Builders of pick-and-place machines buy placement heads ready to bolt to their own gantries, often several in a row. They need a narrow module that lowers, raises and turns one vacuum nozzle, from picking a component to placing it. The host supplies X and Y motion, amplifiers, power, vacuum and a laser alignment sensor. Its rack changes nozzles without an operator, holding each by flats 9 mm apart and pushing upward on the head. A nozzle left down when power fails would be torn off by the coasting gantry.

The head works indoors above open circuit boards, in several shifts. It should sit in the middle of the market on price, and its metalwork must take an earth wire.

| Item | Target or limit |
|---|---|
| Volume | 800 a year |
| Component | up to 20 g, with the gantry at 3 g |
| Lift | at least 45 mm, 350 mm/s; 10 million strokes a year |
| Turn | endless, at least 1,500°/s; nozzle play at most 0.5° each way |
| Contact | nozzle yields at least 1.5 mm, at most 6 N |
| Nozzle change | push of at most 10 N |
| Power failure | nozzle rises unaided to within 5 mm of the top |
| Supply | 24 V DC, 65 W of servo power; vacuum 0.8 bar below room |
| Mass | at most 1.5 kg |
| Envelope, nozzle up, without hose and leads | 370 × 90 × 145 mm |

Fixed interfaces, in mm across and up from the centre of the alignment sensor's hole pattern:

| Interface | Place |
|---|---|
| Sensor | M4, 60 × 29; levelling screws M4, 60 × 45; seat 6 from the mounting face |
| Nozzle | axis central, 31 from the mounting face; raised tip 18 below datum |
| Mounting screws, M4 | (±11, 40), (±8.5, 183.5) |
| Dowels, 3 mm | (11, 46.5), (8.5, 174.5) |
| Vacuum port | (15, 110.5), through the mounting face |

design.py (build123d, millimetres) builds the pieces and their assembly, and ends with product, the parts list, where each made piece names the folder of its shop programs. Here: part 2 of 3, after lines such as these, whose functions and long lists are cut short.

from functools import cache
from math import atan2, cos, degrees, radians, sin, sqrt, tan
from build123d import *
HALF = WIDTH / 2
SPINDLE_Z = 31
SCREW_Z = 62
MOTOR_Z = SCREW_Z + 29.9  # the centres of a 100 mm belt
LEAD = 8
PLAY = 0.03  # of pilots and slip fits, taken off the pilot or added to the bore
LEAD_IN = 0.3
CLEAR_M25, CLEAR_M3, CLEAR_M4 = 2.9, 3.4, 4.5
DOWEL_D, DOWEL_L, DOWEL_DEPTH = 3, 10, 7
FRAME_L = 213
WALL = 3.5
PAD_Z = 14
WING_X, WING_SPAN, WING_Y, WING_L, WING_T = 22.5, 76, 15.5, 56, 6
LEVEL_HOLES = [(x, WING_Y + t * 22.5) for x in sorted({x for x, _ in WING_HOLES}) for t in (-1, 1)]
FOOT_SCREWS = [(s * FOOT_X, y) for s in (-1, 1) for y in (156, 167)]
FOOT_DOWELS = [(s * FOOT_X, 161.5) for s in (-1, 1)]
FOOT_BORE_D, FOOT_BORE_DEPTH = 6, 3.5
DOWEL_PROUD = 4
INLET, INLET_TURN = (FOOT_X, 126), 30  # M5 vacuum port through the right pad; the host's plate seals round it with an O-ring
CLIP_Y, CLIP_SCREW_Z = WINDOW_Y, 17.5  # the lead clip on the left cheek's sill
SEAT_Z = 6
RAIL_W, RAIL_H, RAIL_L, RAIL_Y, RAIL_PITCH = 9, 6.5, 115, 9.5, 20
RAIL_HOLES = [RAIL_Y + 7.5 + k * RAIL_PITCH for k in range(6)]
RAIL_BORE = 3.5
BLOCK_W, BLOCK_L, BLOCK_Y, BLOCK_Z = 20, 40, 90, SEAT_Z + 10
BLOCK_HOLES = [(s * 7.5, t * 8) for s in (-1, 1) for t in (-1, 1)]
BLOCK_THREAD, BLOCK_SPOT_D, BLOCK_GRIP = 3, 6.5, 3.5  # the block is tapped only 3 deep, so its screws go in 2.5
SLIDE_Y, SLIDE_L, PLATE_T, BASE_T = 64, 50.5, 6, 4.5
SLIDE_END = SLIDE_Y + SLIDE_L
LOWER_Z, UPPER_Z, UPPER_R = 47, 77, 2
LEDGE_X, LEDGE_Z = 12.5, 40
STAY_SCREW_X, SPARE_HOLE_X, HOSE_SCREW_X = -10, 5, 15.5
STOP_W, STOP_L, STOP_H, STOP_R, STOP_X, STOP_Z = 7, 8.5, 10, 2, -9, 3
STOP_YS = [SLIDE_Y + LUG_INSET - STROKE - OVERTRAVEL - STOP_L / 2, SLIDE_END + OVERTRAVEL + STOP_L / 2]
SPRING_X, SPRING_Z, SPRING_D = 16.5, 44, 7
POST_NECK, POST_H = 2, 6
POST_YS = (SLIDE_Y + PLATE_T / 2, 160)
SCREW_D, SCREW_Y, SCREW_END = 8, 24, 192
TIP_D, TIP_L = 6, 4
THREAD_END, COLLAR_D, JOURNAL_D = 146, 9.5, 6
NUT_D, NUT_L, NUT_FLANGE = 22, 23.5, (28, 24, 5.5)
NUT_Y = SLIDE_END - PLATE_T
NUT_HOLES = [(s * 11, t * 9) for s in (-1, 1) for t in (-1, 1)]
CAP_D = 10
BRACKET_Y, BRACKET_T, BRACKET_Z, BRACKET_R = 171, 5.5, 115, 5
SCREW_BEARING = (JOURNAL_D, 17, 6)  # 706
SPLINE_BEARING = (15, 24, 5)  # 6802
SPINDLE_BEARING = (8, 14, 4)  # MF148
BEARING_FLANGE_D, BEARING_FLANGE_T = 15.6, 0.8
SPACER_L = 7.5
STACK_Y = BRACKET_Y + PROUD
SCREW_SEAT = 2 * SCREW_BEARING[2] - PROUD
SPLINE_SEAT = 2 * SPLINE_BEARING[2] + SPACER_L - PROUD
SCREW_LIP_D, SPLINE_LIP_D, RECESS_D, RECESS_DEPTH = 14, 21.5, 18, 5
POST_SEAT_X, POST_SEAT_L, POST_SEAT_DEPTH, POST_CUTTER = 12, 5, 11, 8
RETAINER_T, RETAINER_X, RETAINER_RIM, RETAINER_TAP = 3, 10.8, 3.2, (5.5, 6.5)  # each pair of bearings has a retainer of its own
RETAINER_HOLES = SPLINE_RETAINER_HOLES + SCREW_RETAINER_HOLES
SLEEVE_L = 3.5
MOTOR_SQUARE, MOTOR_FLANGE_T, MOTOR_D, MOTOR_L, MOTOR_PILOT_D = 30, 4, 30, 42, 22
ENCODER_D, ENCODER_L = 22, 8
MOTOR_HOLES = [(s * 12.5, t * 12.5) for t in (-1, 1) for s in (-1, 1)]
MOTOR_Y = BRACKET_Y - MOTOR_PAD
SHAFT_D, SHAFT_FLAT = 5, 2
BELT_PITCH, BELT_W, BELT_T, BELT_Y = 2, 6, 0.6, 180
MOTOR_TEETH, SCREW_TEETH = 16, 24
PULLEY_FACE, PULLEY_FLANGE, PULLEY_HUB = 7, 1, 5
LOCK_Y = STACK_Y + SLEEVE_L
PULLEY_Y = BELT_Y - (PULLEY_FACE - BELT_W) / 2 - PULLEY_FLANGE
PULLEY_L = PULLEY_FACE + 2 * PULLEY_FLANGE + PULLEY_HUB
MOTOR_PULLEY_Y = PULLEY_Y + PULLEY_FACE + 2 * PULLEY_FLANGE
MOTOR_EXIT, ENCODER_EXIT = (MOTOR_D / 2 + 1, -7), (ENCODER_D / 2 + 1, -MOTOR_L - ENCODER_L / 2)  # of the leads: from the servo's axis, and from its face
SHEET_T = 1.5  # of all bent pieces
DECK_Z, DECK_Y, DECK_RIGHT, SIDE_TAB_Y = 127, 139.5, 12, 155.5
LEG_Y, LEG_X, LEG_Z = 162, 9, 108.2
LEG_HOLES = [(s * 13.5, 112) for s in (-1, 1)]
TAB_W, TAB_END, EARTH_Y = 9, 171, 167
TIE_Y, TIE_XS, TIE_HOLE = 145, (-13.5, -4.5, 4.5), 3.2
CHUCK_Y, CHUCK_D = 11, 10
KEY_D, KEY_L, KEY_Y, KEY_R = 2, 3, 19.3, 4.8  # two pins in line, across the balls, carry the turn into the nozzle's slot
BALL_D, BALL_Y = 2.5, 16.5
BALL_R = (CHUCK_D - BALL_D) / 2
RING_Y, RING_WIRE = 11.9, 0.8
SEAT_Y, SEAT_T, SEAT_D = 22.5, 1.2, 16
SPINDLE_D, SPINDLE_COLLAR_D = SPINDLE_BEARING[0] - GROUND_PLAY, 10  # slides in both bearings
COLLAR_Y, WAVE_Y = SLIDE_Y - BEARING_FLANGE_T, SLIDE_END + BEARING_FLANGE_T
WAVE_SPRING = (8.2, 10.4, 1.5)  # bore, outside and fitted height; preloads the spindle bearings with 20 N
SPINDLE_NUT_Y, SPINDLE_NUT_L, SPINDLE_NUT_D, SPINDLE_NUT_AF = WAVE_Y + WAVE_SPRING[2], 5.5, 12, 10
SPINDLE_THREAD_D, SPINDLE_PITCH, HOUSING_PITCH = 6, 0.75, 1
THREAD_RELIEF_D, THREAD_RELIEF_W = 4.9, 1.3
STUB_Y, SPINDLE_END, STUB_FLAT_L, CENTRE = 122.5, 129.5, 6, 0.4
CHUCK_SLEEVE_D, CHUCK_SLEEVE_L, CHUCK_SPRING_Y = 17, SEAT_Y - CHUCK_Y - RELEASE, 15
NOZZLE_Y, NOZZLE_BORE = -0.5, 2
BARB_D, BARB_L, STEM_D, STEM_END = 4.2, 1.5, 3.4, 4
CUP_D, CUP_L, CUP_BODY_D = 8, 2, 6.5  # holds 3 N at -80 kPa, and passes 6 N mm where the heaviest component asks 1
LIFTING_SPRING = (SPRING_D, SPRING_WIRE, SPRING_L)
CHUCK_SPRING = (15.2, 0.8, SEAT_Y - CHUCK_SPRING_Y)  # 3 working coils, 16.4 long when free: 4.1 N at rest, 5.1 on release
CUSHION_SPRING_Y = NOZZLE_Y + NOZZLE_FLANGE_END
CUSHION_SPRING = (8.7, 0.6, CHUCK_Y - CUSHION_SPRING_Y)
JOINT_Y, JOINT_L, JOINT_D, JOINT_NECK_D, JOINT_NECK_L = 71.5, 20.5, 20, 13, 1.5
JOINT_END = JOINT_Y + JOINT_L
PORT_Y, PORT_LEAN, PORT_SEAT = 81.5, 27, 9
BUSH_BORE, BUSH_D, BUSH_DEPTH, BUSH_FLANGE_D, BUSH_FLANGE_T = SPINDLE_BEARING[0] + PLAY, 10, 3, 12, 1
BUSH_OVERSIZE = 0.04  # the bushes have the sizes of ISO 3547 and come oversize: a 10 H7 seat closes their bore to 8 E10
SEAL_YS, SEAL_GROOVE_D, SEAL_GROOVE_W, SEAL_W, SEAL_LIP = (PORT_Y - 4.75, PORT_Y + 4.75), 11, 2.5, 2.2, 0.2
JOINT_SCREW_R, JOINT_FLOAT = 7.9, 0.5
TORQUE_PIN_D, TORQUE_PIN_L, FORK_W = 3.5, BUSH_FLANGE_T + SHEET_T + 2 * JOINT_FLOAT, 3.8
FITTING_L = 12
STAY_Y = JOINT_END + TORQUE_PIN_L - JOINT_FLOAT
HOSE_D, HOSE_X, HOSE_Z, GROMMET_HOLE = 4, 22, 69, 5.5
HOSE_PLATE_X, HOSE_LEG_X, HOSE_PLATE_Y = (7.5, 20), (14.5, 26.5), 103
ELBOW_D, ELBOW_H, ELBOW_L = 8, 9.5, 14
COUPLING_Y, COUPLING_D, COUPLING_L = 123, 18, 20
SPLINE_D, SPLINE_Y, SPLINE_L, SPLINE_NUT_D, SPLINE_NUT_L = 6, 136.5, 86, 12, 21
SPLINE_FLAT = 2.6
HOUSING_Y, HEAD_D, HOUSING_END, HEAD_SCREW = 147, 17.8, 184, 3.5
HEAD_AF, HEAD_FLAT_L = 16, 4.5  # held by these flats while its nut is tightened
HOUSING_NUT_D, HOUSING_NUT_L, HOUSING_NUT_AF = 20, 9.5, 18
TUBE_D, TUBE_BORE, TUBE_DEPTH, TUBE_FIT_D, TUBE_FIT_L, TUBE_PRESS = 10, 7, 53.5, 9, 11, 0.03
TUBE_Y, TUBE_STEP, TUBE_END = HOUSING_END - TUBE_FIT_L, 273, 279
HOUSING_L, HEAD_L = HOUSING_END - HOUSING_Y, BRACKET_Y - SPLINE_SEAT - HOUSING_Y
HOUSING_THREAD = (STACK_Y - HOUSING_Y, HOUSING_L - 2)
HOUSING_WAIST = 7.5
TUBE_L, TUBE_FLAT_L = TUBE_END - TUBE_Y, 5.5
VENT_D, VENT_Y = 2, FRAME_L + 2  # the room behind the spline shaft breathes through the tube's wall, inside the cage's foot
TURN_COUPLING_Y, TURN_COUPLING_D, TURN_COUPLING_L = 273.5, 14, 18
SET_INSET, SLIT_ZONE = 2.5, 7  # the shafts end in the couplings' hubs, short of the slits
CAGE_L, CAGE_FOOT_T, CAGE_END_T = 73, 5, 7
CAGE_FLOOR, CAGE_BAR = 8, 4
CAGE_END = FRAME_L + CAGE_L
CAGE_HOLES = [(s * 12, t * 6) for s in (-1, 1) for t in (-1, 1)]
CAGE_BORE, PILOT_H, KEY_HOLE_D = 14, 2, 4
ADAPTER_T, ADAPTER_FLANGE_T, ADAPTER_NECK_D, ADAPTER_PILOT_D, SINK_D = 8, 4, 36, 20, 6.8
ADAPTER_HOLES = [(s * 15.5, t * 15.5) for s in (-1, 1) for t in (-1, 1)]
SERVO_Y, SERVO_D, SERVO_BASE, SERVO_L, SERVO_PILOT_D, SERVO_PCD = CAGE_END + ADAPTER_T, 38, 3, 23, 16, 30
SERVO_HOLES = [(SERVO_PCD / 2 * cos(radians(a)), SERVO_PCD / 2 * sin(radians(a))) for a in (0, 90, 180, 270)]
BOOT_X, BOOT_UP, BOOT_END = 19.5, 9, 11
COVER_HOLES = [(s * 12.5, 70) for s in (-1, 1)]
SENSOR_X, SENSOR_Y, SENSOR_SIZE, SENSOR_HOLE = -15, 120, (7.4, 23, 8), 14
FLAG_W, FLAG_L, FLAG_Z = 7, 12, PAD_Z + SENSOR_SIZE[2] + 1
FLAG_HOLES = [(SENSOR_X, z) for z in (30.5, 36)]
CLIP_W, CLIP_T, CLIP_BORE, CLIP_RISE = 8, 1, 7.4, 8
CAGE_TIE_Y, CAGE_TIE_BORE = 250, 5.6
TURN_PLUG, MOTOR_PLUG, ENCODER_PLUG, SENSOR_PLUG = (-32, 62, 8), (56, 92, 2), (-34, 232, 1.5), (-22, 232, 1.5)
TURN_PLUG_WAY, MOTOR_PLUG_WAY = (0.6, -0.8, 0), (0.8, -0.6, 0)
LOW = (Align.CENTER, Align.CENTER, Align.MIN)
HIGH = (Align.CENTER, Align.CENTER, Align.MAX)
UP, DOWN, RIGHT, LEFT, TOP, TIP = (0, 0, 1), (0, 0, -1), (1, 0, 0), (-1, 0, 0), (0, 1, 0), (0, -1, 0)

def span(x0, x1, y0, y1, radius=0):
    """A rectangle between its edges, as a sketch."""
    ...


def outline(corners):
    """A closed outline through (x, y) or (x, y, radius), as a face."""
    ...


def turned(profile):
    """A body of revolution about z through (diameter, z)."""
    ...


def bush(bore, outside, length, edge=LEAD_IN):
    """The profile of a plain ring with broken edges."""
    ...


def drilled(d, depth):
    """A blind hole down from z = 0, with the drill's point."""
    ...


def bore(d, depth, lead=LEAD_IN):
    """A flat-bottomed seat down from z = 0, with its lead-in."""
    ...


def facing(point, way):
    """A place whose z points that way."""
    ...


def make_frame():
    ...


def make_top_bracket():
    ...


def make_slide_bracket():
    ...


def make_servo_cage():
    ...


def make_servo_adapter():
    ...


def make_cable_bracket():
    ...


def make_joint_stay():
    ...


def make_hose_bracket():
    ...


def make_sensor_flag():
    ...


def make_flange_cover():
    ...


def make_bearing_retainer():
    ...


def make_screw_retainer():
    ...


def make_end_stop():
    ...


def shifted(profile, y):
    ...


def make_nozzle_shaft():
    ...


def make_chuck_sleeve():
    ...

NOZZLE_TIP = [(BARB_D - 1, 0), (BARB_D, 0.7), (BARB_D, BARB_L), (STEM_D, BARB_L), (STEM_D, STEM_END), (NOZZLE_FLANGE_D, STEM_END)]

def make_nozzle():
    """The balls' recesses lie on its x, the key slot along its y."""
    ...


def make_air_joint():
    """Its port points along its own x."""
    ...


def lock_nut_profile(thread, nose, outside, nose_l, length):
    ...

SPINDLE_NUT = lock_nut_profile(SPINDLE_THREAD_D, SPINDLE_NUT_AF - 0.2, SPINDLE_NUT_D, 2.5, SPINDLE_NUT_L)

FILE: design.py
HOUSING_NUT = lock_nut_profile(SPLINE_BEARING[0], HEAD_D - 0.3, HOUSING_NUT_D, 5, HOUSING_NUT_L)


def lock_nut(profile, flats):
    with BuildPart() as nut:
        add(turned(profile))
        Box(flats, 40, 40, mode=Mode.INTERSECT)
    return nut.part


def make_spindle_nut():
    return lock_nut(SPINDLE_NUT, SPINDLE_NUT_AF)  # is tightened on the shaft's shoulder; only the wave spring's force reaches the balls


def make_housing_nut():
    return lock_nut(HOUSING_NUT, HOUSING_NUT_AF)


HOUSING_OUTSIDE = [(HEAD_D - 0.6, 0), (HEAD_D, LEAD_IN), (HEAD_D, HEAD_L), (SPLINE_BEARING[0], HEAD_L), (SPLINE_BEARING[0], HOUSING_L - 2), (SPLINE_BEARING[0] - 2, HOUSING_L - 1),
                   (SPLINE_BEARING[0] - 2, HOUSING_L)]


def make_spline_housing():
    with BuildPart() as housing:
        add(turned(HOUSING_OUTSIDE + [(HOUSING_WAIST, HOUSING_L), (HOUSING_WAIST, 0)]))
        add(Pos(0, 0, HOUSING_L) * bore(TUBE_FIT_D, TUBE_FIT_L + 1), mode=Mode.SUBTRACT)
        add(facing((0, 0, 0), (0, 0, -1)) * bore(SPLINE_NUT_D, SPLINE_NUT_L), mode=Mode.SUBTRACT)
        with Locations(facing((0, 0, HEAD_SCREW), (1, 0, 0))):
            Cylinder(1.5, HEAD_D, align=LOW, mode=Mode.SUBTRACT)
        for s in (-1, 1):
            extrude(span(-HEAD_D, HEAD_D, *sorted((s * HEAD_AF / 2, s * HEAD_D))), HEAD_FLAT_L, mode=Mode.SUBTRACT)
    return housing.part


TUBE_OUTSIDE = [(TUBE_FIT_D - 0.4, 0), (TUBE_FIT_D + TUBE_PRESS, 0.8), (TUBE_FIT_D + TUBE_PRESS, TUBE_FIT_L), (TUBE_D, TUBE_FIT_L), (TUBE_D, TUBE_STEP - TUBE_Y - 0.5),
                (TUBE_D - 1, TUBE_STEP - TUBE_Y), (SHAFT_D - PLAY, TUBE_STEP - TUBE_Y), (SHAFT_D - PLAY, TUBE_L - LEAD_IN), (SHAFT_D - PLAY - 2 * LEAD_IN, TUBE_L)]


def make_turn_tube():
    with BuildPart() as tube:
        add(turned(TUBE_OUTSIDE + [(0, TUBE_L), (0, 0)]))
        add(facing((0, 0, 0), (0, 0, -1)) * drilled(TUBE_BORE, TUBE_DEPTH), mode=Mode.SUBTRACT)
        with Locations(facing((0, 0, VENT_Y - TUBE_Y), RIGHT)):
            Cylinder(VENT_D / 2, TUBE_D, align=LOW, mode=Mode.SUBTRACT)
        extrude(Plane.YZ.offset(SHAFT_FLAT) * span(-SHAFT_D, SHAFT_D, TUBE_L - TUBE_FLAT_L, TUBE_L), 1, mode=Mode.SUBTRACT)
    return tube.part


OUTER_SPACER = bush(SPLINE_LIP_D, SPLINE_BEARING[1] - 0.1, SPACER_L, 0.2)
INNER_SPACER = bush(SPLINE_BEARING[0] + 0.1, HEAD_D - 0.3, SPACER_L, 0.2)
SCREW_SPACER = bush(JOURNAL_D + 0.1, COLLAR_D, SLEEVE_L)
SCREW_CAP = bush(TIP_D, CAP_D, TIP_L)


def ring(profile):
    with BuildPart() as part:
        add(turned(profile))
    return part.part


def make_bearing_spacer():
    return ring(OUTER_SPACER)


def make_inner_spacer():
    return ring(INNER_SPACER)  # lets the housing nut be tightened without loading the balls


def make_screw_spacer():
    return ring(SCREW_SPACER)


def make_screw_cap():
    return ring(SCREW_CAP)


def coil(outside, wire, length):
    with BuildPart() as spring:
        Cylinder(outside / 2, length, align=LOW)
        Hole(outside / 2 - wire)
    return spring.part


def make_lifting_spring():
    return coil(*LIFTING_SPRING)


def make_chuck_spring():
    return coil(*CHUCK_SPRING)


def make_cushion_spring():
    return coil(*CUSHION_SPRING)


# Bought parts
def socket_screw(profile, top, key, depth):
    with BuildPart() as screw:
        add(turned(profile))
        with BuildSketch(Plane.XY.offset(top)):
            RegularPolygon(key / 2, 6, major_radius=False)
        extrude(amount=-depth, mode=Mode.SUBTRACT)
    return screw.part


def shank(d, length):
    return [(0, -length), (0.76 * d, -length), (d, 0.12 * d - length)]


@cache
def cap_screw(d, length):
    head, key = {2.5: (4.5, 2), 3: (5.5, 2.5)}[d]
    return socket_screw(shank(d, length) + [(d, 0), (head, 0), (head, 0.9 * d), (0.9 * head, d), (0, d)], d, key, 0.55 * d)


@cache
def button_screw(length):
    return socket_screw(shank(3, length) + [(3, 0), (5.7, 0), (5.7, 0.25), (5.2, 0.7), (4, 1.3), (2.6, 1.65), (0, 1.65)], 1.65, 2, 1)


def sunk_screw(length):
    return socket_screw(shank(3, length) + [(3, -1.86), (6.7, 0), (0, 0)], 0, 2, 1.3)


@cache
def set_screw(d, length):
    return socket_screw(shank(d, length) + [(d, 0), (0, 0)], 0, d / 2, 1.2)


def make_earth_screw():
    with BuildPart() as screw:
        add(turned(shank(3, 5) + [(3, 0), (5.6, 0), (5.6, 1.1), (4.8, 1.9), (3.2, 2.4), (0, 2.4)]))
        with Locations((0, 0, 2.4)):
            Box(3, 0.7, 2.6, mode=Mode.SUBTRACT)
            Box(0.7, 3, 2.6, mode=Mode.SUBTRACT)
    return screw.part


def hex_nut(d, flats, height):
    corners, edge = 1.16 * flats, 0.06 * flats
    with BuildPart() as nut:
        with BuildSketch():
            RegularPolygon(flats / 2, 6, major_radius=False)
        extrude(amount=height)
        add(turned([(d, 0), (flats, 0), (corners, edge), (corners, height - edge), (flats, height), (d, height)]), mode=Mode.INTERSECT)
    return nut.part


def make_dowel():
    return ring([(0, 0), (2.4, 0), (DOWEL_D, 0.3), (DOWEL_D, DOWEL_L - 0.3), (2.4, DOWEL_L), (0, DOWEL_L)])


def make_spring_seat():
    return ring([(CHUCK_D + 0.05, 0), (SEAT_D, 0), (SEAT_D, SEAT_T), (CHUCK_D + 0.05, SEAT_T)])


def make_spring_post():
    return socket_screw(shank(3, 4) + [(3, 0), (4, 0), (4, 0.4), (POST_NECK, 0.4), (POST_NECK, POST_H - 0.4), (4.4, POST_H - 0.4), (4.4, POST_H + 0.9),
                                       (3.8, POST_H + 1.2), (0, POST_H + 1.2)], POST_H + 1.2, 1.5, 1)


def make_key_pin():
    return ring([(0, 0), (KEY_D - 0.4, 0), (KEY_D, 0.2), (KEY_D, KEY_L - 0.2), (KEY_D - 0.4, KEY_L), (0, KEY_L)])


def make_torque_pin():
    top = TORQUE_PIN_L + 2
    return socket_screw(shank(2.5, 4) + [(2.5, 0), (TORQUE_PIN_D, 0), (TORQUE_PIN_D, TORQUE_PIN_L), (5.5, TORQUE_PIN_L), (5.5, top - 0.3), (4.9, top), (0, top)], top, 2, 1.4)


def make_wave_spring():
    inside, outside, height = WAVE_SPRING
    return ring([(inside, 0), (outside, 0), (outside, height), (inside, height)])  # its waves are left out


def make_joint_bush():
    """Drawn free, before it is pressed in."""
    inside, outside = BUSH_BORE + BUSH_OVERSIZE, BUSH_D + BUSH_OVERSIZE
    return ring([(inside + 0.6, -BUSH_FLANGE_T), (BUSH_FLANGE_D, -BUSH_FLANGE_T), (BUSH_FLANGE_D, 0), (outside, 0), (outside, BUSH_DEPTH - LEAD_IN), (outside - 0.6, BUSH_DEPTH),
                 (inside + 0.6, BUSH_DEPTH), (inside, BUSH_DEPTH - LEAD_IN), (inside, LEAD_IN - BUSH_FLANGE_T)])


def make_lip_seal():
    """Its lips point along z, toward the room's air, and are drawn free."""
    half, inner, outer = SEAL_W / 2, SPINDLE_D - 2 * SEAL_LIP, SEAL_GROOVE_D + 2 * SEAL_LIP
    return ring([(inner + 0.7, -half), (outer - 0.7, -half), (outer, half - 0.4), (outer - 0.4, half), (outer - 1, half), (outer - 1.5, 0), (inner + 1.5, 0),
                 (inner + 1, half), (inner + 0.4, half), (inner, half - 0.4)])


def make_suction_cup():
    return ring([(CUP_D - 0.6, -CUP_L), (CUP_D, -CUP_L), (CUP_D, 0.3 - CUP_L), (CUP_BODY_D - 1, -0.5), (CUP_BODY_D, 0), (CUP_BODY_D, STEM_END), *NOZZLE_TIP[4::-1],
                 (NOZZLE_BORE, 0), (NOZZLE_BORE, -0.8), (BARB_D, -0.8)])


def bearing_rings(size, flange=False):
    """Inner and outer ring; the shields count with the outer one."""
    d, outside, width = size
    race = d + 0.32 * (outside - d)
    land = outside - 0.32 * (outside - d)
    rim = [(BEARING_FLANGE_D, 0), (BEARING_FLANGE_D, BEARING_FLANGE_T), (outside, BEARING_FLANGE_T)] if flange else [(outside, 0)]
    return (ring([(d, 0), (race, 0), (race, width), (d, width)]),
            ring([(race + 0.1, 0.3), (land, 0.3), (land, 0), *rim, (outside, width), (land, width), (land, width - 0.3), (race + 0.1, width - 0.3)]))


def rail_section(gap=0):
    w, h = RAIL_W / 2 + gap, RAIL_H + gap
    side = [(w - 0.3, 0), (w, 0.3), (w, 3.4), (w - 0.8, 4), (w - 0.8, 4.6), (w, 5.2), (w, h - 0.3), (w - 0.3, h)]
    return outline(side + [(-x, z) for x, z in reversed(side)])


def make_guide_rail():
    with BuildPart() as rail:
        extrude(Plane.XZ * rail_section(), -RAIL_L)
        with Locations(*[(0, y - RAIL_Y, RAIL_H) for y in RAIL_HOLES]):
            CounterBoreHole(1.75, 3, RAIL_BORE)
    return rail.part


def make_guide_block():
    top = BLOCK_Z - SEAT_Z
    with BuildPart() as block:
        extrude(Plane.XZ * span(-BLOCK_W / 2, BLOCK_W / 2, 2, top), 15, both=True)
        extrude(Plane.XZ * span(0.2 - BLOCK_W / 2, BLOCK_W / 2 - 0.2, 2, top - 0.4), BLOCK_L / 2, both=True)
        extrude(Plane.XZ * rail_section(0.03), BLOCK_L / 2, both=True, mode=Mode.SUBTRACT)
        with Locations(*[(x, y, top) for x, y in BLOCK_HOLES]):
            Cylinder(1.5, BLOCK_THREAD, align=HIGH, mode=Mode.SUBTRACT)
    return block.part


def make_ball_screw():
    journal = BRACKET_Y - SCREW_SEAT
    with BuildPart() as groove:
        with BuildLine() as path:
            Helix(LEAD, LEAD, SCREW_D / 2 + 0.1)
        with BuildSketch(Plane.XZ):
            with Locations((SCREW_D / 2 + 0.1, 0)):
                Circle(0.9)
        sweep(path=path.line, is_frenet=True)
    with BuildPart() as thread:
        Cylinder(SCREW_D / 2, THREAD_END - SCREW_Y - TIP_L, align=LOW, rotation=(0, 0, 45))
        for k in range(-1, int((THREAD_END - SCREW_Y - TIP_L) / LEAD) + 1):
            add(Pos(0, 0, k * LEAD + 2.5) * groove.part, mode=Mode.SUBTRACT)
    with BuildPart() as screw:
        add(Pos(0, 0, TIP_L) * thread.part)
        add(turned(shifted([(0, SCREW_Y), (TIP_D - 0.6, SCREW_Y), (TIP_D - PLAY, SCREW_Y + LEAD_IN), (TIP_D - PLAY, THREAD_END), (COLLAR_D, THREAD_END), (COLLAR_D, journal), (JOURNAL_D, journal),
                            (JOURNAL_D, PULLEY_Y), (SHAFT_D, PULLEY_Y), (SHAFT_D, SCREW_END - LEAD_IN), (SHAFT_D - 0.6, SCREW_END), (0, SCREW_END)], SCREW_Y)))
        extrude(Plane.YZ.offset(SHAFT_FLAT) * span(-SHAFT_D, SHAFT_D, SCREW_END - SCREW_Y - 7, SCREW_END), 1, mode=Mode.SUBTRACT)
    return screw.part


def make_ball_nut():
    w, h, t = NUT_FLANGE
    with BuildPart() as nut:
        extrude(span(-w / 2, w / 2, -h / 2, h / 2, 0.5), -t)
        add(turned([(0, 0), (NUT_D - PLAY, 0), (NUT_D - PLAY, NUT_L - 0.5), (NUT_D - 1, NUT_L), (13, NUT_L), (13, NUT_L - 0.5), (0, NUT_L - 0.5)]))
        Hole(SCREW_D / 2 + 0.03)
        with Locations(*NUT_HOLES):
            Cylinder(CLEAR_M3 / 2, t, align=HIGH, mode=Mode.SUBTRACT)
        with Locations(facing((0, -h / 2, -t / 2), (0, -1, 0)), facing((0, -NUT_D / 2, NUT_L - 2.5), (0, -1, 0))):
            Cylinder(1, 2, align=HIGH, mode=Mode.SUBTRACT)
    return nut.part


def make_spline_shaft():
    with BuildPart() as shaft:
        add(turned([(0, 0), (SPLINE_D - 0.6, 0), (SPLINE_D, LEAD_IN), (SPLINE_D, SPLINE_L - LEAD_IN), (SPLINE_D - 0.6, SPLINE_L), (0, SPLINE_L)]))
        with Locations((0, -SPLINE_D / 2), (0, SPLINE_D / 2)):
            Cylinder(0.8, SPLINE_L, align=LOW, mode=Mode.SUBTRACT)
        extrude(Plane.YZ.offset(SPLINE_FLAT) * span(-SPLINE_D, SPLINE_D, 0, STUB_FLAT_L), 1, mode=Mode.SUBTRACT)
    return shaft.part


def make_spline_nut():
    with BuildPart() as nut:
        add(turned(bush(SPLINE_D + 0.04, SPLINE_NUT_D, SPLINE_NUT_L)))
        with Locations((0, -SPLINE_D / 2, 1), (0, SPLINE_D / 2, 1)):
            Cylinder(0.78, SPLINE_NUT_L - 2, align=LOW)
        extrude(Plane.YZ.offset(SPLINE_NUT_D / 2 - 1) * span(-SPLINE_D, SPLINE_D, HEAD_SCREW - 2, HEAD_SCREW + 2), 1, mode=Mode.SUBTRACT)
    return nut.part


def slit_coupling(d, length, shaft, upper_shaft):
    with BuildPart() as coupling:
        add(turned(bush(shaft, d, length)))
        add(Pos(0, 0, length) * bore(upper_shaft, length / 2), mode=Mode.SUBTRACT)
        with Locations((0, 0, length / 2)):
            Cylinder(upper_shaft / 2 + 0.3, SLIT_ZONE, mode=Mode.SUBTRACT)
        for k in range(5):
            with Locations(Pos(0, 0, length / 2 + (k - 2) * 1.6) * Rot(0, 0, 90 + 180 * k) * Pos(-upper_shaft / 2 - 1, 0)):
                Box(d, d, 0.6, align=(Align.MIN, Align.CENTER, Align.CENTER), mode=Mode.SUBTRACT)
        with Locations(*[facing((0, 0, z), (1, 0, 0)) for z in (SET_INSET, length - SET_INSET)]):
            Cylinder(1.5, d, align=LOW, mode=Mode.SUBTRACT)
    return coupling.part


def tip_radius(teeth):
    return teeth * BELT_PITCH / radians(360) - 0.254


def pulley(teeth):
    """GT2; the hub is at the top."""
    tip = tip_radius(teeth)
    with BuildPart() as wheel:
        with BuildSketch(Plane.XY.offset(PULLEY_FLANGE)):
            Circle(tip)
            with PolarLocations(tip - 0.2, teeth):
                Circle(0.56, mode=Mode.SUBTRACT)
        extrude(amount=PULLEY_FACE)
        with Locations((0, 0, 0), (0, 0, PULLEY_FLANGE + PULLEY_FACE)):
            Cylinder(round(tip + 1.8), PULLEY_FLANGE, align=LOW)
        with Locations((0, 0, PULLEY_L)):
            Cylinder(6.5, PULLEY_HUB, align=HIGH)
        Hole(SHAFT_D / 2)
        with Locations(facing((0, 0, PULLEY_L - SET_INSET), (1, 0, 0))):
            Cylinder(1.5, 7, align=LOW, mode=Mode.SUBTRACT)
    return wheel.part


def make_belt():
    small, large, centres = tip_radius(MOTOR_TEETH), tip_radius(SCREW_TEETH), MOTOR_Z - SCREW_Z
    lean = (large - small) / centres
    with BuildPart() as belt:  # its teeth are left out
        with BuildSketch():
            for grow, mode in ((BELT_T, Mode.ADD), (0, Mode.SUBTRACT)):
                a, b = [(r * sqrt(1 - lean ** 2), y + r * lean) for r, y in ((large + grow, 0), (small + grow, centres))]
                with BuildLine():
                    Line(a, b)
                    ThreePointArc(b, (0, centres + small + grow), (-b[0], b[1]))
                    Line((-b[0], b[1]), (-a[0], a[1]))
                    ThreePointArc((-a[0], a[1]), (0, -large - grow), a)
                make_face(mode=mode)
        extrude(amount=BELT_W)
    return belt.part


def make_lift_servo():
    half, end = MOTOR_SQUARE / 2, -MOTOR_L - ENCODER_L
    with BuildPart() as servo:
        extrude(span(-half, half, -half, half, 3), -MOTOR_FLANGE_T)
        add(turned([(0, end), (ENCODER_D - 2, end), (ENCODER_D, end + 1), (ENCODER_D, -MOTOR_L), (MOTOR_D - 2, -MOTOR_L), (MOTOR_D, 1 - MOTOR_L), (MOTOR_D, -MOTOR_FLANGE_T - 0.5),
                    (MOTOR_D - 1, -MOTOR_FLANGE_T), (MOTOR_D - 1, 0), (MOTOR_PILOT_D - PLAY, 0), (MOTOR_PILOT_D - PLAY, PILOT_H - LEAD_IN), (MOTOR_PILOT_D - 1, PILOT_H), (0, PILOT_H)]))
        with Locations(*[facing((0, -r, z), TIP) for r, z in (MOTOR_EXIT, ENCODER_EXIT)]):
            Cylinder(2.4, 3, align=HIGH)
        with Locations(*MOTOR_HOLES):
            Hole(1.5)
        with Locations((0, 0, PILOT_H)):
            Cylinder(SHAFT_D / 2 + 0.03, 18, align=HIGH, mode=Mode.SUBTRACT)
    return servo.part


def servo_shaft(length, flat):
    with BuildPart() as shaft:
        add(turned([(0, PILOT_H - 17.9), (SHAFT_D, PILOT_H - 17.9), (SHAFT_D, length - LEAD_IN), (SHAFT_D - 0.6, length), (0, length)]))
        extrude(Plane.YZ.offset(SHAFT_FLAT) * span(-SHAFT_D, SHAFT_D, length - flat, length), 1, mode=Mode.SUBTRACT)
    return shaft.part


def make_turn_servo():
    with BuildPart() as servo:
        add(turned([(0, -PILOT_H), (SERVO_PILOT_D - 0.6, -PILOT_H), (SERVO_PILOT_D - PLAY, LEAD_IN - PILOT_H), (SERVO_PILOT_D - PLAY, 0), (SERVO_D, 0), (SERVO_D, SERVO_BASE),
                    (SERVO_D - 2.4, SERVO_BASE), (SERVO_D - 2.4, SERVO_L - 2), (0, SERVO_L - 2)]))
        with Locations(*SERVO_HOLES):
            Cylinder(1.5, 5, align=LOW, mode=Mode.SUBTRACT)
        with Locations((0, 0, -PILOT_H)):
            Cylinder(SHAFT_D / 2 + 0.03, 18, align=LOW, mode=Mode.SUBTRACT)
    return servo.part


def make_turn_servo_cover():
    return ring([(SERVO_D - 2.4, SERVO_BASE), (SERVO_D, SERVO_BASE), (SERVO_D, SERVO_L, 1.5), (0, SERVO_L), (0, SERVO_L - 2), (SERVO_D - 2.4, SERVO_L - 2)])

def make_turn_servo_boot():
    with BuildPart() as boot:
        add(Pos(BOOT_X, -BOOT_UP) * turned([(0, SERVO_BASE), (7, SERVO_BASE), (7, BOOT_END - 6), (5.5, BOOT_END), (0, BOOT_END)]))
        Cylinder(SERVO_D / 2, SERVO_L, align=LOW, mode=Mode.SUBTRACT)
    return boot.part


def make_air_fitting():
    with BuildPart() as fitting:
        with BuildSketch():
            RegularPolygon(3.75, 6, major_radius=False)
        extrude(amount=4)
        add(turned([(0, -3.5), (4.4, -3.5), (5, -3.2), (5, 0), (7.4, 0), (7.4, FITTING_L - 2), (0, FITTING_L - 2)]))
        Hole(1.25)
        with Locations((0, 0, 2)):
            Cylinder(HOSE_D / 2 + 0.05, FITTING_L, align=LOW, mode=Mode.SUBTRACT)
    return fitting.part


def make_release_ring():
    return ring([(HOSE_D + 0.1, FITTING_L - 2), (5.6, FITTING_L - 2), (5.6, FITTING_L - 1), (7.6, FITTING_L - 1), (7.6, FITTING_L), (HOSE_D + 0.1, FITTING_L)])


def make_inlet_elbow():
    """Its tube leaves along y."""
    with BuildPart() as elbow:
        with BuildSketch():
            RegularPolygon(3.75, 6, major_radius=False)
        extrude(amount=4)
        add(turned([(0, -3.5), (4.4, -3.5), (5, -3.2), (5, 0), (7.4, 0), (7.4, ELBOW_H), (0, ELBOW_H)]))
        with Locations(facing((0, 0, ELBOW_H), TOP)):
            add(turned([(0, -ELBOW_D / 2), (ELBOW_D, -ELBOW_D / 2, 2), (ELBOW_D, ELBOW_L - 2), (5.6, ELBOW_L - 2), (5.6, ELBOW_L - 1), (7.6, ELBOW_L - 1), (7.6, ELBOW_L), (0, ELBOW_L)]))
            with Locations((0, 0, -2)):
                Cylinder(HOSE_D / 2 + 0.05, ELBOW_L + 2, align=LOW, mode=Mode.SUBTRACT)
        with Locations((0, 0, ELBOW_H)):
            Cylinder(1.25, 2 * ELBOW_H, align=HIGH, mode=Mode.SUBTRACT)
    return elbow.part


def make_lead_clip():
    """Lies on z = 0 round its screw; the leads run along x."""
    outer = CLIP_BORE / 2 + CLIP_T
    with BuildPart() as clip:
        with BuildSketch(Plane.YZ):
            add(span(-3.5, CLIP_RISE, 0, 2 * CLIP_T))
            with Locations((CLIP_RISE, outer)):
                Circle(outer)
                Circle(CLIP_BORE / 2, mode=Mode.SUBTRACT)
        extrude(amount=CLIP_W / 2, both=True)
        Hole(1.6)
    return clip.part


def make_cage_tie():
    """Round one of the cage's bars, whose top is z = 0, and round the cable that lies on it."""
    half, r = WALL / 2, CAGE_TIE_BORE / 2
    with BuildPart() as tie:
        for t, mode in ((0.8, Mode.ADD), (0, Mode.SUBTRACT)):
            extrude(Plane.XZ * outline([(-half - t, -CAGE_BAR - t), (half + t, -CAGE_BAR - t), (half + t, -1), (r + t, 1), (r + t, CAGE_TIE_BORE + t, r - 0.5 + t),
                                        (-r - t, CAGE_TIE_BORE + t, r - 0.5 + t), (-r - t, 1), (-half - t, -1)]), 1, both=True, mode=mode)
        extrude(Plane.XY.offset(-CAGE_BAR) * span(-2.1, 2.1, -2, 2, 0.6), -3)
    return tie.part


def make_hose_grommet():
    lip = GROMMET_HOLE + 2
    return ring([(HOSE_D, -1), (lip, -1, 0.5), (lip, 0), (GROMMET_HOLE, 0), (GROMMET_HOLE, SHEET_T), (lip, SHEET_T), (lip, SHEET_T + 1, 0.5), (HOSE_D, SHEET_T + 1)])


def make_home_sensor():
    w, length, h = SENSOR_SIZE
    with BuildPart() as sensor:
        extrude(span(-w / 2, w / 2, 0, length, 0.8), h)
        with Locations((0, SENSOR_HOLE)):
            Hole(1.6)
    return sensor.part


def make_snap_ring():
    with BuildPart() as clip:
        with BuildSketch(Plane.XZ):
            with Locations((CHUCK_D / 2, 0)):
                Circle(RING_WIRE / 2)
        revolve(axis=Axis.Z, revolution_arc=335)
    return clip.part


def make_cable_tie():
    """Round the plate's web between two holes, and round a lead below it."""
    pitch = TIE_XS[1] - TIE_XS[0]
    with BuildPart() as tie:
        extrude(Plane.XZ * span(-pitch - 0.4, -0.05, -SHEET_T - 4.4, 0.8, 1.2), 1, both=True)
        extrude(Plane.XZ * span(-pitch + 0.4, -0.85, -SHEET_T - 3.6, 0, 0.5), 1, both=True, mode=Mode.SUBTRACT)
        extrude(span(-pitch - 1.6, -pitch + 2.6, -2, 2, 0.6), 3)
    return tie.part


def plug(ways, rows, pitch):
    """The lead enters at the origin, along y; the latch is on top."""
    half, height, length = (ways * pitch + 1) / 2, (rows * pitch + 1.5) / 2, 3 * pitch + 4.5
    with BuildPart() as housing:
        extrude(span(-half, half, 0, length, 0.5), height, both=True)
        extrude(span(-1.2, 1.2, length / 3, length), height + 1)
        with Locations(facing((0, length, 0), TOP)):
            with GridLocations(pitch, pitch, ways, rows):
                Box(0.6 * pitch, 0.6 * pitch, length / 2, align=HIGH, mode=Mode.SUBTRACT)
    return housing.part


if __name__ == "__main__":
    def axial(y, z, spin=0):
        """On an axis along the head; the piece's z points to +y, its x to the right, or upward with spin = -90."""
        return Pos(0, y, z) * Rot(-90, 0, 0) * Rot(0, 0, spin)

    def reversed_axial(y, z, spin=0):
        """The piece's z points to the nozzle, its y upward."""
        return Pos(0, y, z) * Rot(90, 0, 0) * Rot(0, 0, spin)

    PORT_WAY = (sin(radians(PORT_LEAN)), 0, cos(radians(PORT_LEAN)))
    port = facing(Vector(0, PORT_Y, SPINDLE_Z) + Vector(PORT_WAY) * PORT_SEAT, PORT_WAY)
    screw_inner, screw_outer = bearing_rings(SCREW_BEARING)
    spline_inner, spline_outer = bearing_rings(SPLINE_BEARING)
    spindle_inner, spindle_outer = bearing_rings(SPINDLE_BEARING, flange=True)
    screw_bearings = [axial(STACK_Y - k * SCREW_BEARING[2], SCREW_Z) for k in (2, 1)]
    spline_bearings = [axial(y, SPINDLE_Z) for y in (BRACKET_Y - SPLINE_SEAT, STACK_Y - SPLINE_BEARING[2])]
    spindle_bearings = [axial(COLLAR_Y, SPINDLE_Z), reversed_axial(WAVE_Y, SPINDLE_Z)]
    dowel, stop, post, spring, tie, servo_screw = make_dowel(), make_end_stop(), make_spring_post(), make_lifting_spring(), make_cable_tie(), sunk_screw(12)
    seal, joint_bush, key_pin, ball, set_m3 = make_lip_seal(), make_joint_bush(), make_key_pin(), Sphere(BALL_D / 2), set_screw(3, 4)
    elbow = Pos(*INLET, PAD_Z) * Rot(0, 0, -INLET_TURN)

    def lying(point, way):
        return Pos(point) * Rot(0, 0, degrees(atan2(-way[0], way[1])))

    assembly = Compound(children=[
        Location() * make_frame(),  # Frame-1
        *[Pos(x, y, PAD_Z + DOWEL_PROUD - DOWEL_L) * dowel for x, y in FOOT_DOWELS],  # Dowel
        *[Pos(x, y, WING_T) * set_screw(4, 5) for x, y in LEVEL_HOLES],  # Levelling screw
        Pos(0, RAIL_Y, SEAT_Z) * make_guide_rail(),  # Guide rail-1
        Pos(0, BLOCK_Y, SEAT_Z) * make_guide_block(),  # Guide block-1
        *[Pos(0, y, SEAT_Z + RAIL_H - RAIL_BORE) * cap_screw(3, 8) for y in RAIL_HOLES],  # Rail screw
        *[Pos(STOP_X, y, STOP_Z) * stop for y in STOP_YS],  # End stop
        Pos(SENSOR_X, SENSOR_Y, PAD_Z) * make_home_sensor(),  # Home sensor-1
        Pos(SENSOR_X, SENSOR_Y + SENSOR_HOLE, PAD_Z + SENSOR_SIZE[2]) * cap_screw(3, 12),  # Sensor screw-1
        reversed_axial(BRACKET_Y, 0) * make_top_bracket(),  # Top bracket-1
        *[facing((x, y, FOOT_BORE_DEPTH), DOWN) * cap_screw(3, 16) for x, y in FOOT_SCREWS],  # Bracket screw
        *[place * screw_outer for place in screw_bearings],  # Screw bearing outer ring
        *[place * screw_inner for place in screw_bearings],  # Screw bearing inner ring
        *[place * spline_outer for place in spline_bearings],  # Spline bearing outer ring
        *[place * spline_inner for place in spline_bearings],  # Spline bearing inner ring
        axial(STACK_Y - SPLINE_BEARING[2] - SPACER_L, SPINDLE_Z) * make_bearing_spacer(),  # Bearing spacer-1
        axial(STACK_Y - SPLINE_BEARING[2] - SPACER_L, SPINDLE_Z) * make_inner_spacer(),  # Inner spacer-1
        reversed_axial(STACK_Y + RETAINER_T, 0) * make_bearing_retainer(),  # Bearing retainer-1
        reversed_axial(STACK_Y + RETAINER_T, 0) * make_screw_retainer(),  # Screw retainer-1
        *[facing((x, STACK_Y + RETAINER_T, z), TOP) * button_screw(8) for x, z in RETAINER_HOLES],  # Retainer screw
        axial(MOTOR_Y, MOTOR_Z) * make_lift_servo(),  # Lift servo-1
        axial(MOTOR_Y, MOTOR_Z, -90) * servo_shaft(MOTOR_PULLEY_Y - MOTOR_Y - 0.5, 15),  # Lift servo shaft-1
        *[facing((x, BRACKET_Y, MOTOR_Z + z), TOP) * cap_screw(3, 10) for x, z in MOTOR_HOLES],  # Motor screw
        reversed_axial(MOTOR_PULLEY_Y, MOTOR_Z, 90) * pulley(MOTOR_TEETH),  # Motor pulley-1
        axial(PULLEY_Y, SCREW_Z, -90) * pulley(SCREW_TEETH),  # Screw pulley-1
        reversed_axial(BELT_Y + BELT_W, SCREW_Z) * make_belt(),  # Belt-1
        Pos(0, MOTOR_PULLEY_Y - PULLEY_L + SET_INSET, MOTOR_Z + SHAFT_FLAT + 4) * set_m3,  # Set screw-1
        Pos(0, PULLEY_Y + PULLEY_L - SET_INSET, SCREW_Z + SHAFT_FLAT + 4) * set_m3,  # Set screw-2
        Pos(0, LEG_Y, DECK_Z) * make_cable_bracket(),  # Cable bracket-1
        *[facing((x, LEG_Y - SHEET_T, z), TIP) * cap_screw(3, 8) for x, z in LEG_HOLES],  # Cable bracket screw
        Pos(0, EARTH_Y, DECK_Z) * make_earth_screw(),  # Earth screw-1
        facing((0, EARTH_Y, DECK_Z - SHEET_T), DOWN) * hex_nut(3, 5.5, 2.4),  # Earth nut-1
        *[Pos(TIE_XS[1], TIE_Y, DECK_Z) * Rot(0, 0, turn) * tie for turn in (0, 180)],  # Cable tie
        axial(SCREW_Y, SCREW_Z, -90) * make_ball_screw(),  # Ball screw-1
        axial(NUT_Y, SCREW_Z) * make_ball_nut(),  # Ball nut-1
        axial(SCREW_Y, SCREW_Z) * make_screw_cap(),  # Screw cap-1
        axial(STACK_Y, SCREW_Z) * make_screw_spacer(),  # Screw spacer-1
        axial(LOCK_Y, SCREW_Z) * hex_nut(JOURNAL_D, 10, 3),  # Screw lock nut-1
        *[facing((x, NUT_Y - NUT_FLANGE[2], SCREW_Z + z), TIP) * cap_screw(3, 10) for x, z in NUT_HOLES],  # Nut screw
        Pos(0, SLIDE_Y, 0) * make_slide_bracket(),  # Slide bracket-1
        *[Pos(x, BLOCK_Y + y, BLOCK_Z + BLOCK_GRIP) * button_screw(6) for x, y in BLOCK_HOLES],  # Block screw
        *[Pos(s * SPRING_X, POST_YS[0], LEDGE_Z) * post for s in (-1, 1)],  # Spring post
        *[facing((s * POST_SEAT_X, POST_YS[1], SPRING_Z), (s, 0, 0)) * post for s in (-1, 1)],  # Spring post
        *[axial(POST_YS[0] + POST_NECK / 2, SPRING_Z) * Pos(s * SPRING_X, 0) * spring for s in (-1, 1)],  # Lifting spring
        Pos(0, HOSE_PLATE_Y, UPPER_Z + SHEET_T) * Rot(0, 0, 180) * make_hose_bracket(),  # Hose bracket-1
        Pos(HOSE_X, 0, 0) * axial(HOSE_PLATE_Y, HOSE_Z) * make_hose_grommet(),  # Hose grommet-1
        Pos(HOSE_SCREW_X, SLIDE_END - PLATE_T / 2, UPPER_Z + SHEET_T) * cap_screw(2.5, 5),  # Small screw-1
        axial(JOINT_Y, SPINDLE_Z, PORT_LEAN - 90) * make_air_joint(),  # Air joint-1
        *[place(y, SPINDLE_Z) * seal for place, y in zip((reversed_axial, axial), SEAL_YS)],  # Lip seal
        *[place(y, SPINDLE_Z) * joint_bush for place, y in ((axial, JOINT_Y), (reversed_axial, JOINT_END))],  # Joint bush
        Pos(0, STAY_Y, LOWER_Z + SHEET_T) * make_joint_stay(),  # Joint stay-1
        facing((-JOINT_SCREW_R, JOINT_END, SPINDLE_Z), TOP) * make_torque_pin(),  # Torque pin-1
        Pos(STAY_SCREW_X, POST_YS[0], LOWER_Z + SHEET_T) * cap_screw(2.5, 5),  # Small screw-2
        Pos(SENSOR_X, SLIDE_END, FLAG_Z) * Rot(180, 0, 0) * make_sensor_flag(),  # Sensor flag-1
        *[facing((x, SLIDE_END + SHEET_T, z), TOP) * cap_screw(2.5, 5) for x, z in FLAG_HOLES],  # Small screw
        port * make_air_fitting(),  # Air fitting-1
        port * make_release_ring(),  # Fitting release ring-1
        *[place * spindle_outer for place in spindle_bearings],  # Spindle bearing outer ring
        *[place * spindle_inner for place in spindle_bearings],  # Spindle bearing inner ring
        axial(CHUCK_Y, SPINDLE_Z) * make_nozzle_shaft(),  # Nozzle shaft-1
        *[facing((0, KEY_Y, SPINDLE_Z + s * KEY_R), (0, 0, -s)) * key_pin for s in (-1, 1)],  # Key pin
        reversed_axial(SPINDLE_END - CENTRE, SPINDLE_Z) * key_pin,  # Air plug-1
        axial(SEAT_Y, SPINDLE_Z) * make_spring_seat(),  # Spring seat-1
        axial(CHUCK_SPRING_Y, SPINDLE_Z) * make_chuck_spring(),  # Chuck spring-1
        axial(CHUCK_Y, SPINDLE_Z) * make_chuck_sleeve(),  # Chuck sleeve-1
        axial(RING_Y, SPINDLE_Z) * make_snap_ring(),  # Snap ring-1
        *[Pos(s * BALL_R, BALL_Y, SPINDLE_Z) * ball for s in (-1, 1)],  # Chuck ball
        axial(CUSHION_SPRING_Y, SPINDLE_Z) * make_cushion_spring(),  # Cushion spring-1
        axial(NOZZLE_Y, SPINDLE_Z) * make_nozzle(),  # Nozzle-1
        axial(NOZZLE_Y, SPINDLE_Z) * make_suction_cup(),  # Suction cup-1
        axial(WAVE_Y, SPINDLE_Z) * make_wave_spring(),  # Wave spring-1
        axial(SPINDLE_NUT_Y, SPINDLE_Z) * make_spindle_nut(),  # Spindle nut-1
        axial(COUPLING_Y, SPINDLE_Z) * slit_coupling(COUPLING_D, COUPLING_L, SHAFT_D, SPLINE_D),  # Spindle coupling-1
        *[facing((flat + 4, COUPLING_Y + y, SPINDLE_Z), RIGHT) * set_m3 for flat, y in ((SHAFT_FLAT, SET_INSET), (SPLINE_FLAT, COUPLING_L - SET_INSET))],  # Set screw
        axial(SPLINE_Y, SPINDLE_Z) * make_spline_shaft(),  # Spline shaft-1
        axial(HOUSING_Y, SPINDLE_Z) * make_spline_nut(),  # Spline nut-1
        axial(HOUSING_Y, SPINDLE_Z) * make_spline_housing(),  # Spline housing-1
        facing((SPLINE_NUT_D / 2 - 1 + 4, HOUSING_Y + HEAD_SCREW, SPINDLE_Z), RIGHT) * set_m3,  # Set screw-5
        axial(STACK_Y, SPINDLE_Z) * make_housing_nut(),  # Housing nut-1
        axial(TUBE_Y, SPINDLE_Z, -90) * make_turn_tube(),  # Turn tube-1
        axial(TURN_COUPLING_Y, SPINDLE_Z, -90) * slit_coupling(TURN_COUPLING_D, TURN_COUPLING_L, SHAFT_D, SHAFT_D),  # Turn coupling-1
        *[Pos(0, y, SPINDLE_Z + SHAFT_FLAT + 4) * set_m3 for y in (TURN_COUPLING_Y + SET_INSET, TURN_COUPLING_Y + TURN_COUPLING_L - SET_INSET)],  # Set screw
        Pos(0, FRAME_L, SPINDLE_Z) * make_servo_cage(),  # Servo cage-1
        *[facing((x, FRAME_L + CAGE_FOOT_T, SPINDLE_Z + z), TOP) * cap_screw(3, 10) for x, z in CAGE_HOLES],  # Cage screw
        axial(CAGE_END, SPINDLE_Z) * make_servo_adapter(),  # Servo adapter-1
        *[facing((x, CAGE_END + ADAPTER_FLANGE_T, SPINDLE_Z + z), TOP) * cap_screw(3, 8) for x, z in ADAPTER_HOLES],  # Adapter screw
        axial(SERVO_Y, SPINDLE_Z) * make_turn_servo(),  # Turn servo-1
        axial(SERVO_Y, SPINDLE_Z) * make_turn_servo_cover(),  # Turn servo cover-1
        axial(SERVO_Y, SPINDLE_Z) * make_turn_servo_boot(),  # Turn servo boot-1
        reversed_axial(SERVO_Y, SPINDLE_Z, 90) * servo_shaft(8, 5.5),  # Turn servo shaft-1
        *[facing((x, CAGE_END, SPINDLE_Z + z), TIP) * servo_screw for x, z in SERVO_HOLES],  # Servo screw
        reversed_axial(FRAME_L + SHEET_T, 0) * make_flange_cover(),  # Flange cover-1
        *[facing((x, FRAME_L + SHEET_T, z), TOP) * button_screw(6) for x, z in COVER_HOLES],  # Cover screw
        elbow * make_inlet_elbow(),  # Inlet elbow-1
        Pos(-HALF, CLIP_Y, CLIP_SCREW_Z) * Rot(90, -90, 0) * make_lead_clip(),  # Lead clip-1
        facing((-HALF - 2 * CLIP_T, CLIP_Y, CLIP_SCREW_Z), LEFT) * button_screw(6),  # Clip screw-1
        Pos(WALL / 2 - HALF, CAGE_TIE_Y, SPINDLE_Z + HALF) * make_cage_tie(),  # Cage tie-1
        lying(TURN_PLUG, TURN_PLUG_WAY) * Rot(0, 90, 0) * plug(6, 2, 2.5),  # Turn servo plug-1
        lying(MOTOR_PLUG, MOTOR_PLUG_WAY) * plug(4, 1, 2.5),  # Lift motor plug-1
        lying(ENCODER_PLUG, TOP) * plug(6, 1, 1.5),  # Lift encoder plug-1
        lying(SENSOR_PLUG, TOP) * plug(3, 1, 1.5),  # Sensor plug-1
    ])

    def copies(name, *numbers):
        return [f"{name}-{n}" for n in numbers]

    def made(material, finish, **more):
        return {"material": material, "finish": finish, **more}

    def thread(d, pitch, start, end, male=False):
        return {"male": male, "d": d, "pitch": pitch, "from": list(start), "to": list(end)}

    def side_threads(inner, outer, *heights):
        return [thread(3, 0.5, (outer, 0, z), (inner, 0, z)) for z in heights]

    def put(names, way=None, travel=30, **more):
        step = {"put": [names] if isinstance(names, str) else names, **more}
        return {**step, "from": list(way), "travel": travel} if way else step

    def bearing(kind, n):
        return [f"{kind} bearing outer ring-{n}", f"{kind} bearing inner ring-{n}"]

    # Lift servo: size and torque of the maxon EC-i 30, 45 W (30 x 42, and its encoder), on a square flange
    LIFT_SERVO = "brushless servo motor 24 V 45 W, 0.064 N m, 4500 rpm, with encoder"
    TURN_SERVO = "flat brushless servo motor 24 V 20 W, 0.038 N m, 3000 rpm, with encoder"
    BALL_SCREW = "ground ball screw 8 x 8, lightly preloaded flanged nut with gap wipers, drag under 0.003 N m, ends machined"
    SPLINE = "preloaded ball spline 6 mm, nut 12 x 21, flats ground on nut and shaft end"
    GUIDE = "miniature profile rail MGN9 115 mm with MGN9H block"
    FITTING = "push-in fitting M5 for 4 mm tube, with gasket"
    STEEL = {"material": "steel", "finish": "steel"}
    SHOP = {
        "Frame": made("aluminium A356", "aluminium"),
        "Top bracket": made("aluminium A356", "#8d8d90 aluminium"),
        "Slide bracket": made("aluminium 6063-T6", "aluminium"),
        "Servo cage": made("aluminium 6063-T6", "aluminium"),
        "Servo adapter": made("aluminium 6061-T6", "#6b5140 anodised aluminium"),
        "Cable bracket": made("structural steel S355", "#8a8781 nickel steel"),
        "Joint stay": made("structural steel S355", "#62605a nickel steel"),
        "Hose bracket": made("structural steel S355", "#62605a nickel steel"),
        "Sensor flag": made("structural steel S355", "#62605a nickel steel"),
        "Flange cover": made("steel DC01", "blackened steel"),
        "Bearing retainer": made("structural steel S355", "blackened steel"),
        "Screw retainer": made("structural steel S355", "blackened steel"),
        "End stop": made("rubber NBR", "#cdbfa5 rubber"),
        "Nozzle shaft": made("stainless steel 420", "brass", threads=[
            thread(SPINDLE_THREAD_D, SPINDLE_PITCH, (0, 0, STUB_Y - CHUCK_Y), (0, 0, SPINDLE_NUT_Y + THREAD_RELIEF_W - CHUCK_Y), True)]),
        "Chuck sleeve": made("case-hardening steel 16MnCr5", "blackened steel"),
        "Nozzle": made("stainless steel 420", "stainless steel"),
        "Air joint": made("aluminium 6061-T6", "#34342f anodised aluminium"),
        "Spindle nut": made("free-cutting steel 11SMnPb30", "blackened steel", threads=[thread(SPINDLE_THREAD_D, SPINDLE_PITCH, (0, 0, 0), (0, 0, SPINDLE_NUT_L))]),
        "Housing nut": made("free-cutting steel 11SMnPb30", "blackened steel", threads=[thread(SPLINE_BEARING[0], HOUSING_PITCH, (0, 0, 0), (0, 0, HOUSING_NUT_L))]),
        "Spline housing": made("stainless steel 303", "stainless steel", threads=[
            thread(SPLINE_BEARING[0], HOUSING_PITCH, (0, 0, HOUSING_THREAD[1]), (0, 0, HOUSING_THREAD[0]), True)]),
        "Turn tube": made("stainless steel 303", "stainless steel"),
        "Bearing spacer": made("stainless steel 303", "stainless steel"),
        "Inner spacer": made("stainless steel 303", "stainless steel"),
        "Screw spacer": made("stainless steel 303", "stainless steel"),
        "Screw cap": made("free-cutting steel 11SMnPb30", "blackened steel"),
        "Lifting spring": made("spring steel", "#7d796c steel"),
        "Chuck spring": made("spring steel", "blackened steel"),
        "Cushion spring": made("spring steel", "blackened steel", flexible=True),
    }
    STANDARD = {
        "ISO4762 M3x8": ["Rail screw", "Cable bracket screw", "Adapter screw"], "ISO4762 M3x10": ["Motor screw", "Nut screw", "Cage screw"],
        "ISO4762 M3x12": ["Sensor screw"], "ISO4762 M3x16": ["Bracket screw"], "ISO4762 M2.5x5": ["Small screw"],
        "ISO7380 M3x6": ["Block screw", "Cover screw", "Clip screw"], "ISO7380 M3x8": ["Retainer screw"],
        "ISO4032 M3": ["Earth nut"], "ISO10642 M3x12": ["Servo screw"], "ISO7045 M3x5": ["Earth screw"],
        "ISO4026 M3x4": ["Set screw"], "ISO4026 M4x5": ["Levelling screw"], "ISO4035 M6x0.75": ["Screw lock nut"], "ISO2338 3x10": ["Dowel"],
        "BALL 2.5": ["Chuck ball"], "BEARING 6802": ["Spline bearing outer ring", "Spline bearing inner ring"],
    }
    PLATED = ("Levelling screw", "Small screw", "Motor screw", "Cable bracket screw", "Nut screw", "Adapter screw", "Cage screw")
    BOUGHT = {
        "Guide rail": {"bought": GUIDE, "grams": 42, **STEEL},
        "Guide block": {"bought": GUIDE, "grams": 26, **STEEL,
                        "threads": [thread(3, 0.5, (x, y, BLOCK_Z - SEAT_Z), (x, y, BLOCK_Z - SEAT_Z - BLOCK_THREAD)) for x, y in BLOCK_HOLES]},
        "Ball screw": {"bought": BALL_SCREW, "grams": 55, "material": "steel", "finish": "chrome",
                       "threads": [thread(JOURNAL_D, 0.75, (0, 0, PULLEY_Y - SCREW_Y), (0, 0, LOCK_Y - SCREW_Y - 2), True)]},
        "Ball nut": {"bought": BALL_SCREW, "grams": 78, "material": "steel", "finish": "stainless steel"},
        "Spline shaft": {"bought": SPLINE, "grams": 17, **STEEL},
        "Spline nut": {"bought": SPLINE, "grams": 10, **STEEL},
        "Screw bearing outer ring": {"bought": "angular contact ball bearing 706A, 6 x 17 x 6, matched back to back", "grams": 4.5, **STEEL},
        "Screw bearing inner ring": {"bought": "angular contact ball bearing 706A, 6 x 17 x 6, matched back to back", "grams": 1.8, **STEEL},
        "Spindle bearing outer ring": {"bought": "flanged ball bearing MF148ZZ, 8 x 14 x 4", "grams": 1.7, **STEEL},
        "Spindle bearing inner ring": {"bought": "flanged ball bearing MF148ZZ, 8 x 14 x 4", "grams": 0.8, **STEEL},
        "Lift servo": {"bought": LIFT_SERVO, "grams": 165, "material": "aluminium", "finish": "#45464a paint",
                       "threads": [thread(3, 0.5, (x, y, 0), (x, y, -MOTOR_FLANGE_T)) for x, y in MOTOR_HOLES]},
        "Lift servo shaft": {"bought": LIFT_SERVO, "grams": 6, **STEEL},
        "Turn servo": {"bought": TURN_SERVO, "grams": 105, "material": "aluminium", "finish": "aluminium",
                       "threads": [thread(3, 0.5, (x, y, 0), (x, y, 5)) for x, y in SERVO_HOLES]},
        "Turn servo cover": {"bought": TURN_SERVO, "grams": 6, "material": "PC", "finish": "#1569c9 plastic"},
        "Turn servo boot": {"bought": TURN_SERVO, "grams": 1, "material": "PVC", "finish": "black plastic"},
        "Turn servo shaft": {"bought": TURN_SERVO, "grams": 4, **STEEL},
        "Motor pulley": {"bought": "GT2 pulley, 16 teeth, bore 5", "grams": 3, "material": "aluminium", "finish": "aluminium", "threads": side_threads(SHAFT_D / 2, 6.5, PULLEY_L - SET_INSET)},
        "Screw pulley": {"bought": "GT2 pulley, 24 teeth, bore 5", "grams": 6, "material": "aluminium", "finish": "aluminium", "threads": side_threads(SHAFT_D / 2, 6.5, PULLEY_L - SET_INSET)},
        "Belt": {"bought": "GT2 toothed belt, 2 mm pitch, 100 x 6, closed", "grams": 1, "material": "rubber", "finish": "black rubber"},
        "Spindle coupling": {"bought": "slit coupling 18 x 20, bores 5 and 6", "grams": 11, "material": "aluminium", "finish": "#77756e aluminium",
                             "threads": side_threads(SHAFT_D / 2, COUPLING_D / 2, SET_INSET) + side_threads(SPLINE_D / 2, COUPLING_D / 2, COUPLING_L - SET_INSET)},
        "Turn coupling": {"bought": "slit coupling 14 x 18, bores 5", "grams": 6, "material": "aluminium", "finish": "#34342f anodised aluminium",
                          "threads": side_threads(SHAFT_D / 2, TURN_COUPLING_D / 2, SET_INSET, TURN_COUPLING_L - SET_INSET)},
        "Spring post": {"bought": "extension spring anchor post M3, hex socket", "grams": 0.5, "material": "stainless steel", "finish": "stainless steel",
                        "threads": [thread(3, 0.5, (0, 0, 0), (0, 0, -4), True)]},
        "Key pin": {"bought": "hardened and ground dowel pin 2 x 3", "grams": 0.1, **STEEL},
        "Air plug": {"bought": "hardened and ground dowel pin 2 x 3", "grams": 0.1, **STEEL},
        "Torque pin": {"bought": "shoulder screw M2.5 x 4, shoulder 3.5 x 3.5, hex socket", "grams": 0.7, "material": "stainless steel", "finish": "stainless steel",
                       "threads": [thread(2.5, 0.45, (0, 0, 0), (0, 0, -4), True)]},
        "Wave spring": {"bought": "multi-turn wave spring 8.2 x 10.4, 3.5 high when free, 20 N at 1.5", "grams": 0.2, "material": "spring steel", "finish": "steel"},
        "Joint bush": {"bought": "flanged self-lubricating plain bush 8 x 10 x 4, flange 12 x 1, bore E10 in an H7 seat", "grams": 0.2, "material": "acetal", "finish": "#d8d6cc plastic"},
        "Lip seal": {"bought": "rotary lip seal 8 x 11 x 2.2, NBR, greased", "grams": 0.1, "material": "rubber NBR", "finish": "black rubber"},
        "Suction cup": {"bought": "flat suction cup 8 mm, conductive NBR", "grams": 0.2, "material": "rubber NBR", "finish": "black rubber"},
        "Inlet elbow": {"bought": "push-in swivel elbow M5 for 4 mm tube, with gasket", "grams": 4, "material": "brass", "finish": "black plastic",
                        "threads": [thread(5, 0.8, (0, 0, 0), (0, 0, -3.5), True)]},
        "Lead clip": {"bought": "nylon P-clip for a 7.4 mm bundle, M3", "grams": 0.5, "material": "PA6", "finish": "black plastic"},
        "Cage tie": {"bought": "nylon cable tie 2 mm, black", "grams": 0.1, "material": "PA6", "finish": "black plastic", "flexible": True},
        "Spring seat": {"bought": "support washer DIN 988 S 10 x 16 x 1.2", "grams": 1.1, **STEEL},
        "Snap ring": {"bought": "round wire snap ring DIN 7993 A10", "grams": 0.1, "material": "spring steel", "finish": "blackened steel", "flexible": True},
        "Air fitting": {"bought": FITTING, "grams": 3, "material": "brass", "finish": "black plastic", "threads": [thread(5, 0.8, (0, 0, 0), (0, 0, -3.5), True)]},
        "Fitting release ring": {"bought": FITTING, "grams": 0.1, "material": "acetal", "finish": "#5f8fb8 plastic"},
        "Hose grommet": {"bought": "rubber grommet for a 5.5 mm hole in 1.5 mm sheet, grips a 4 mm hose", "grams": 0.1, "material": "rubber", "finish": "black rubber"},
        "Home sensor": {"bought": "inductive proximity home sensor 24 V 15 mA, 7.4 x 8 x 23, senses 2.5 mm from its front", "grams": 4, "material": "PBT", "finish": "#cdbfa5 plastic"},
        "Cable tie": {"bought": "nylon cable tie 2 mm", "grams": 0.1, "material": "PA6", "finish": "white plastic", "flexible": True},
        "Turn servo plug": {"bought": "keyed latching plug, 2 x 6 ways at 2.5 mm, 6 A", "grams": 3, "material": "PA6", "finish": "black plastic"},
        "Lift motor plug": {"bought": "keyed latching plug, 4 ways at 2.5 mm, 8 A", "grams": 1, "material": "PA6", "finish": "white plastic"},
        "Lift encoder plug": {"bought": "keyed latching plug, 6 ways at 1.5 mm, 1 A", "grams": 1, "material": "PA6", "finish": "white plastic"},
        "Sensor plug": {"bought": "keyed latching plug, 3 ways at 1.5 mm, 1 A", "grams": 1, "material": "PA6", "finish": "white plastic"},
    }
    on_spindle = lambda y: [0, y, SPINDLE_Z]
    tie_z, loop_r = DECK_Z - SHEET_T - 1.8, (HOSE_Z - PAD_Z - ELBOW_H) / 2
    hose_start, hose_end = port * Pos(0, 0, FITTING_L - 4), elbow * Pos(0, ELBOW_L - 4, ELBOW_H)
    INLET_WAY = (-sin(radians(INLET_TURN)), -cos(radians(INLET_TURN)), 0)

    def lead_exit(r, z):
        return ["frame", [0, MOTOR_Y + z, MOTOR_Z + r], UP]

    def clipped(x, z, way):
        """Two points of a lead in the clip, x and z from the middle of its loop."""
        return [["frame", [x - HALF - CLIP_T - CLIP_BORE / 2, CLIP_Y + s * way[1] * CLIP_W / 2, CLIP_SCREW_Z + CLIP_RISE + z], way] for s in (-1, 1)]
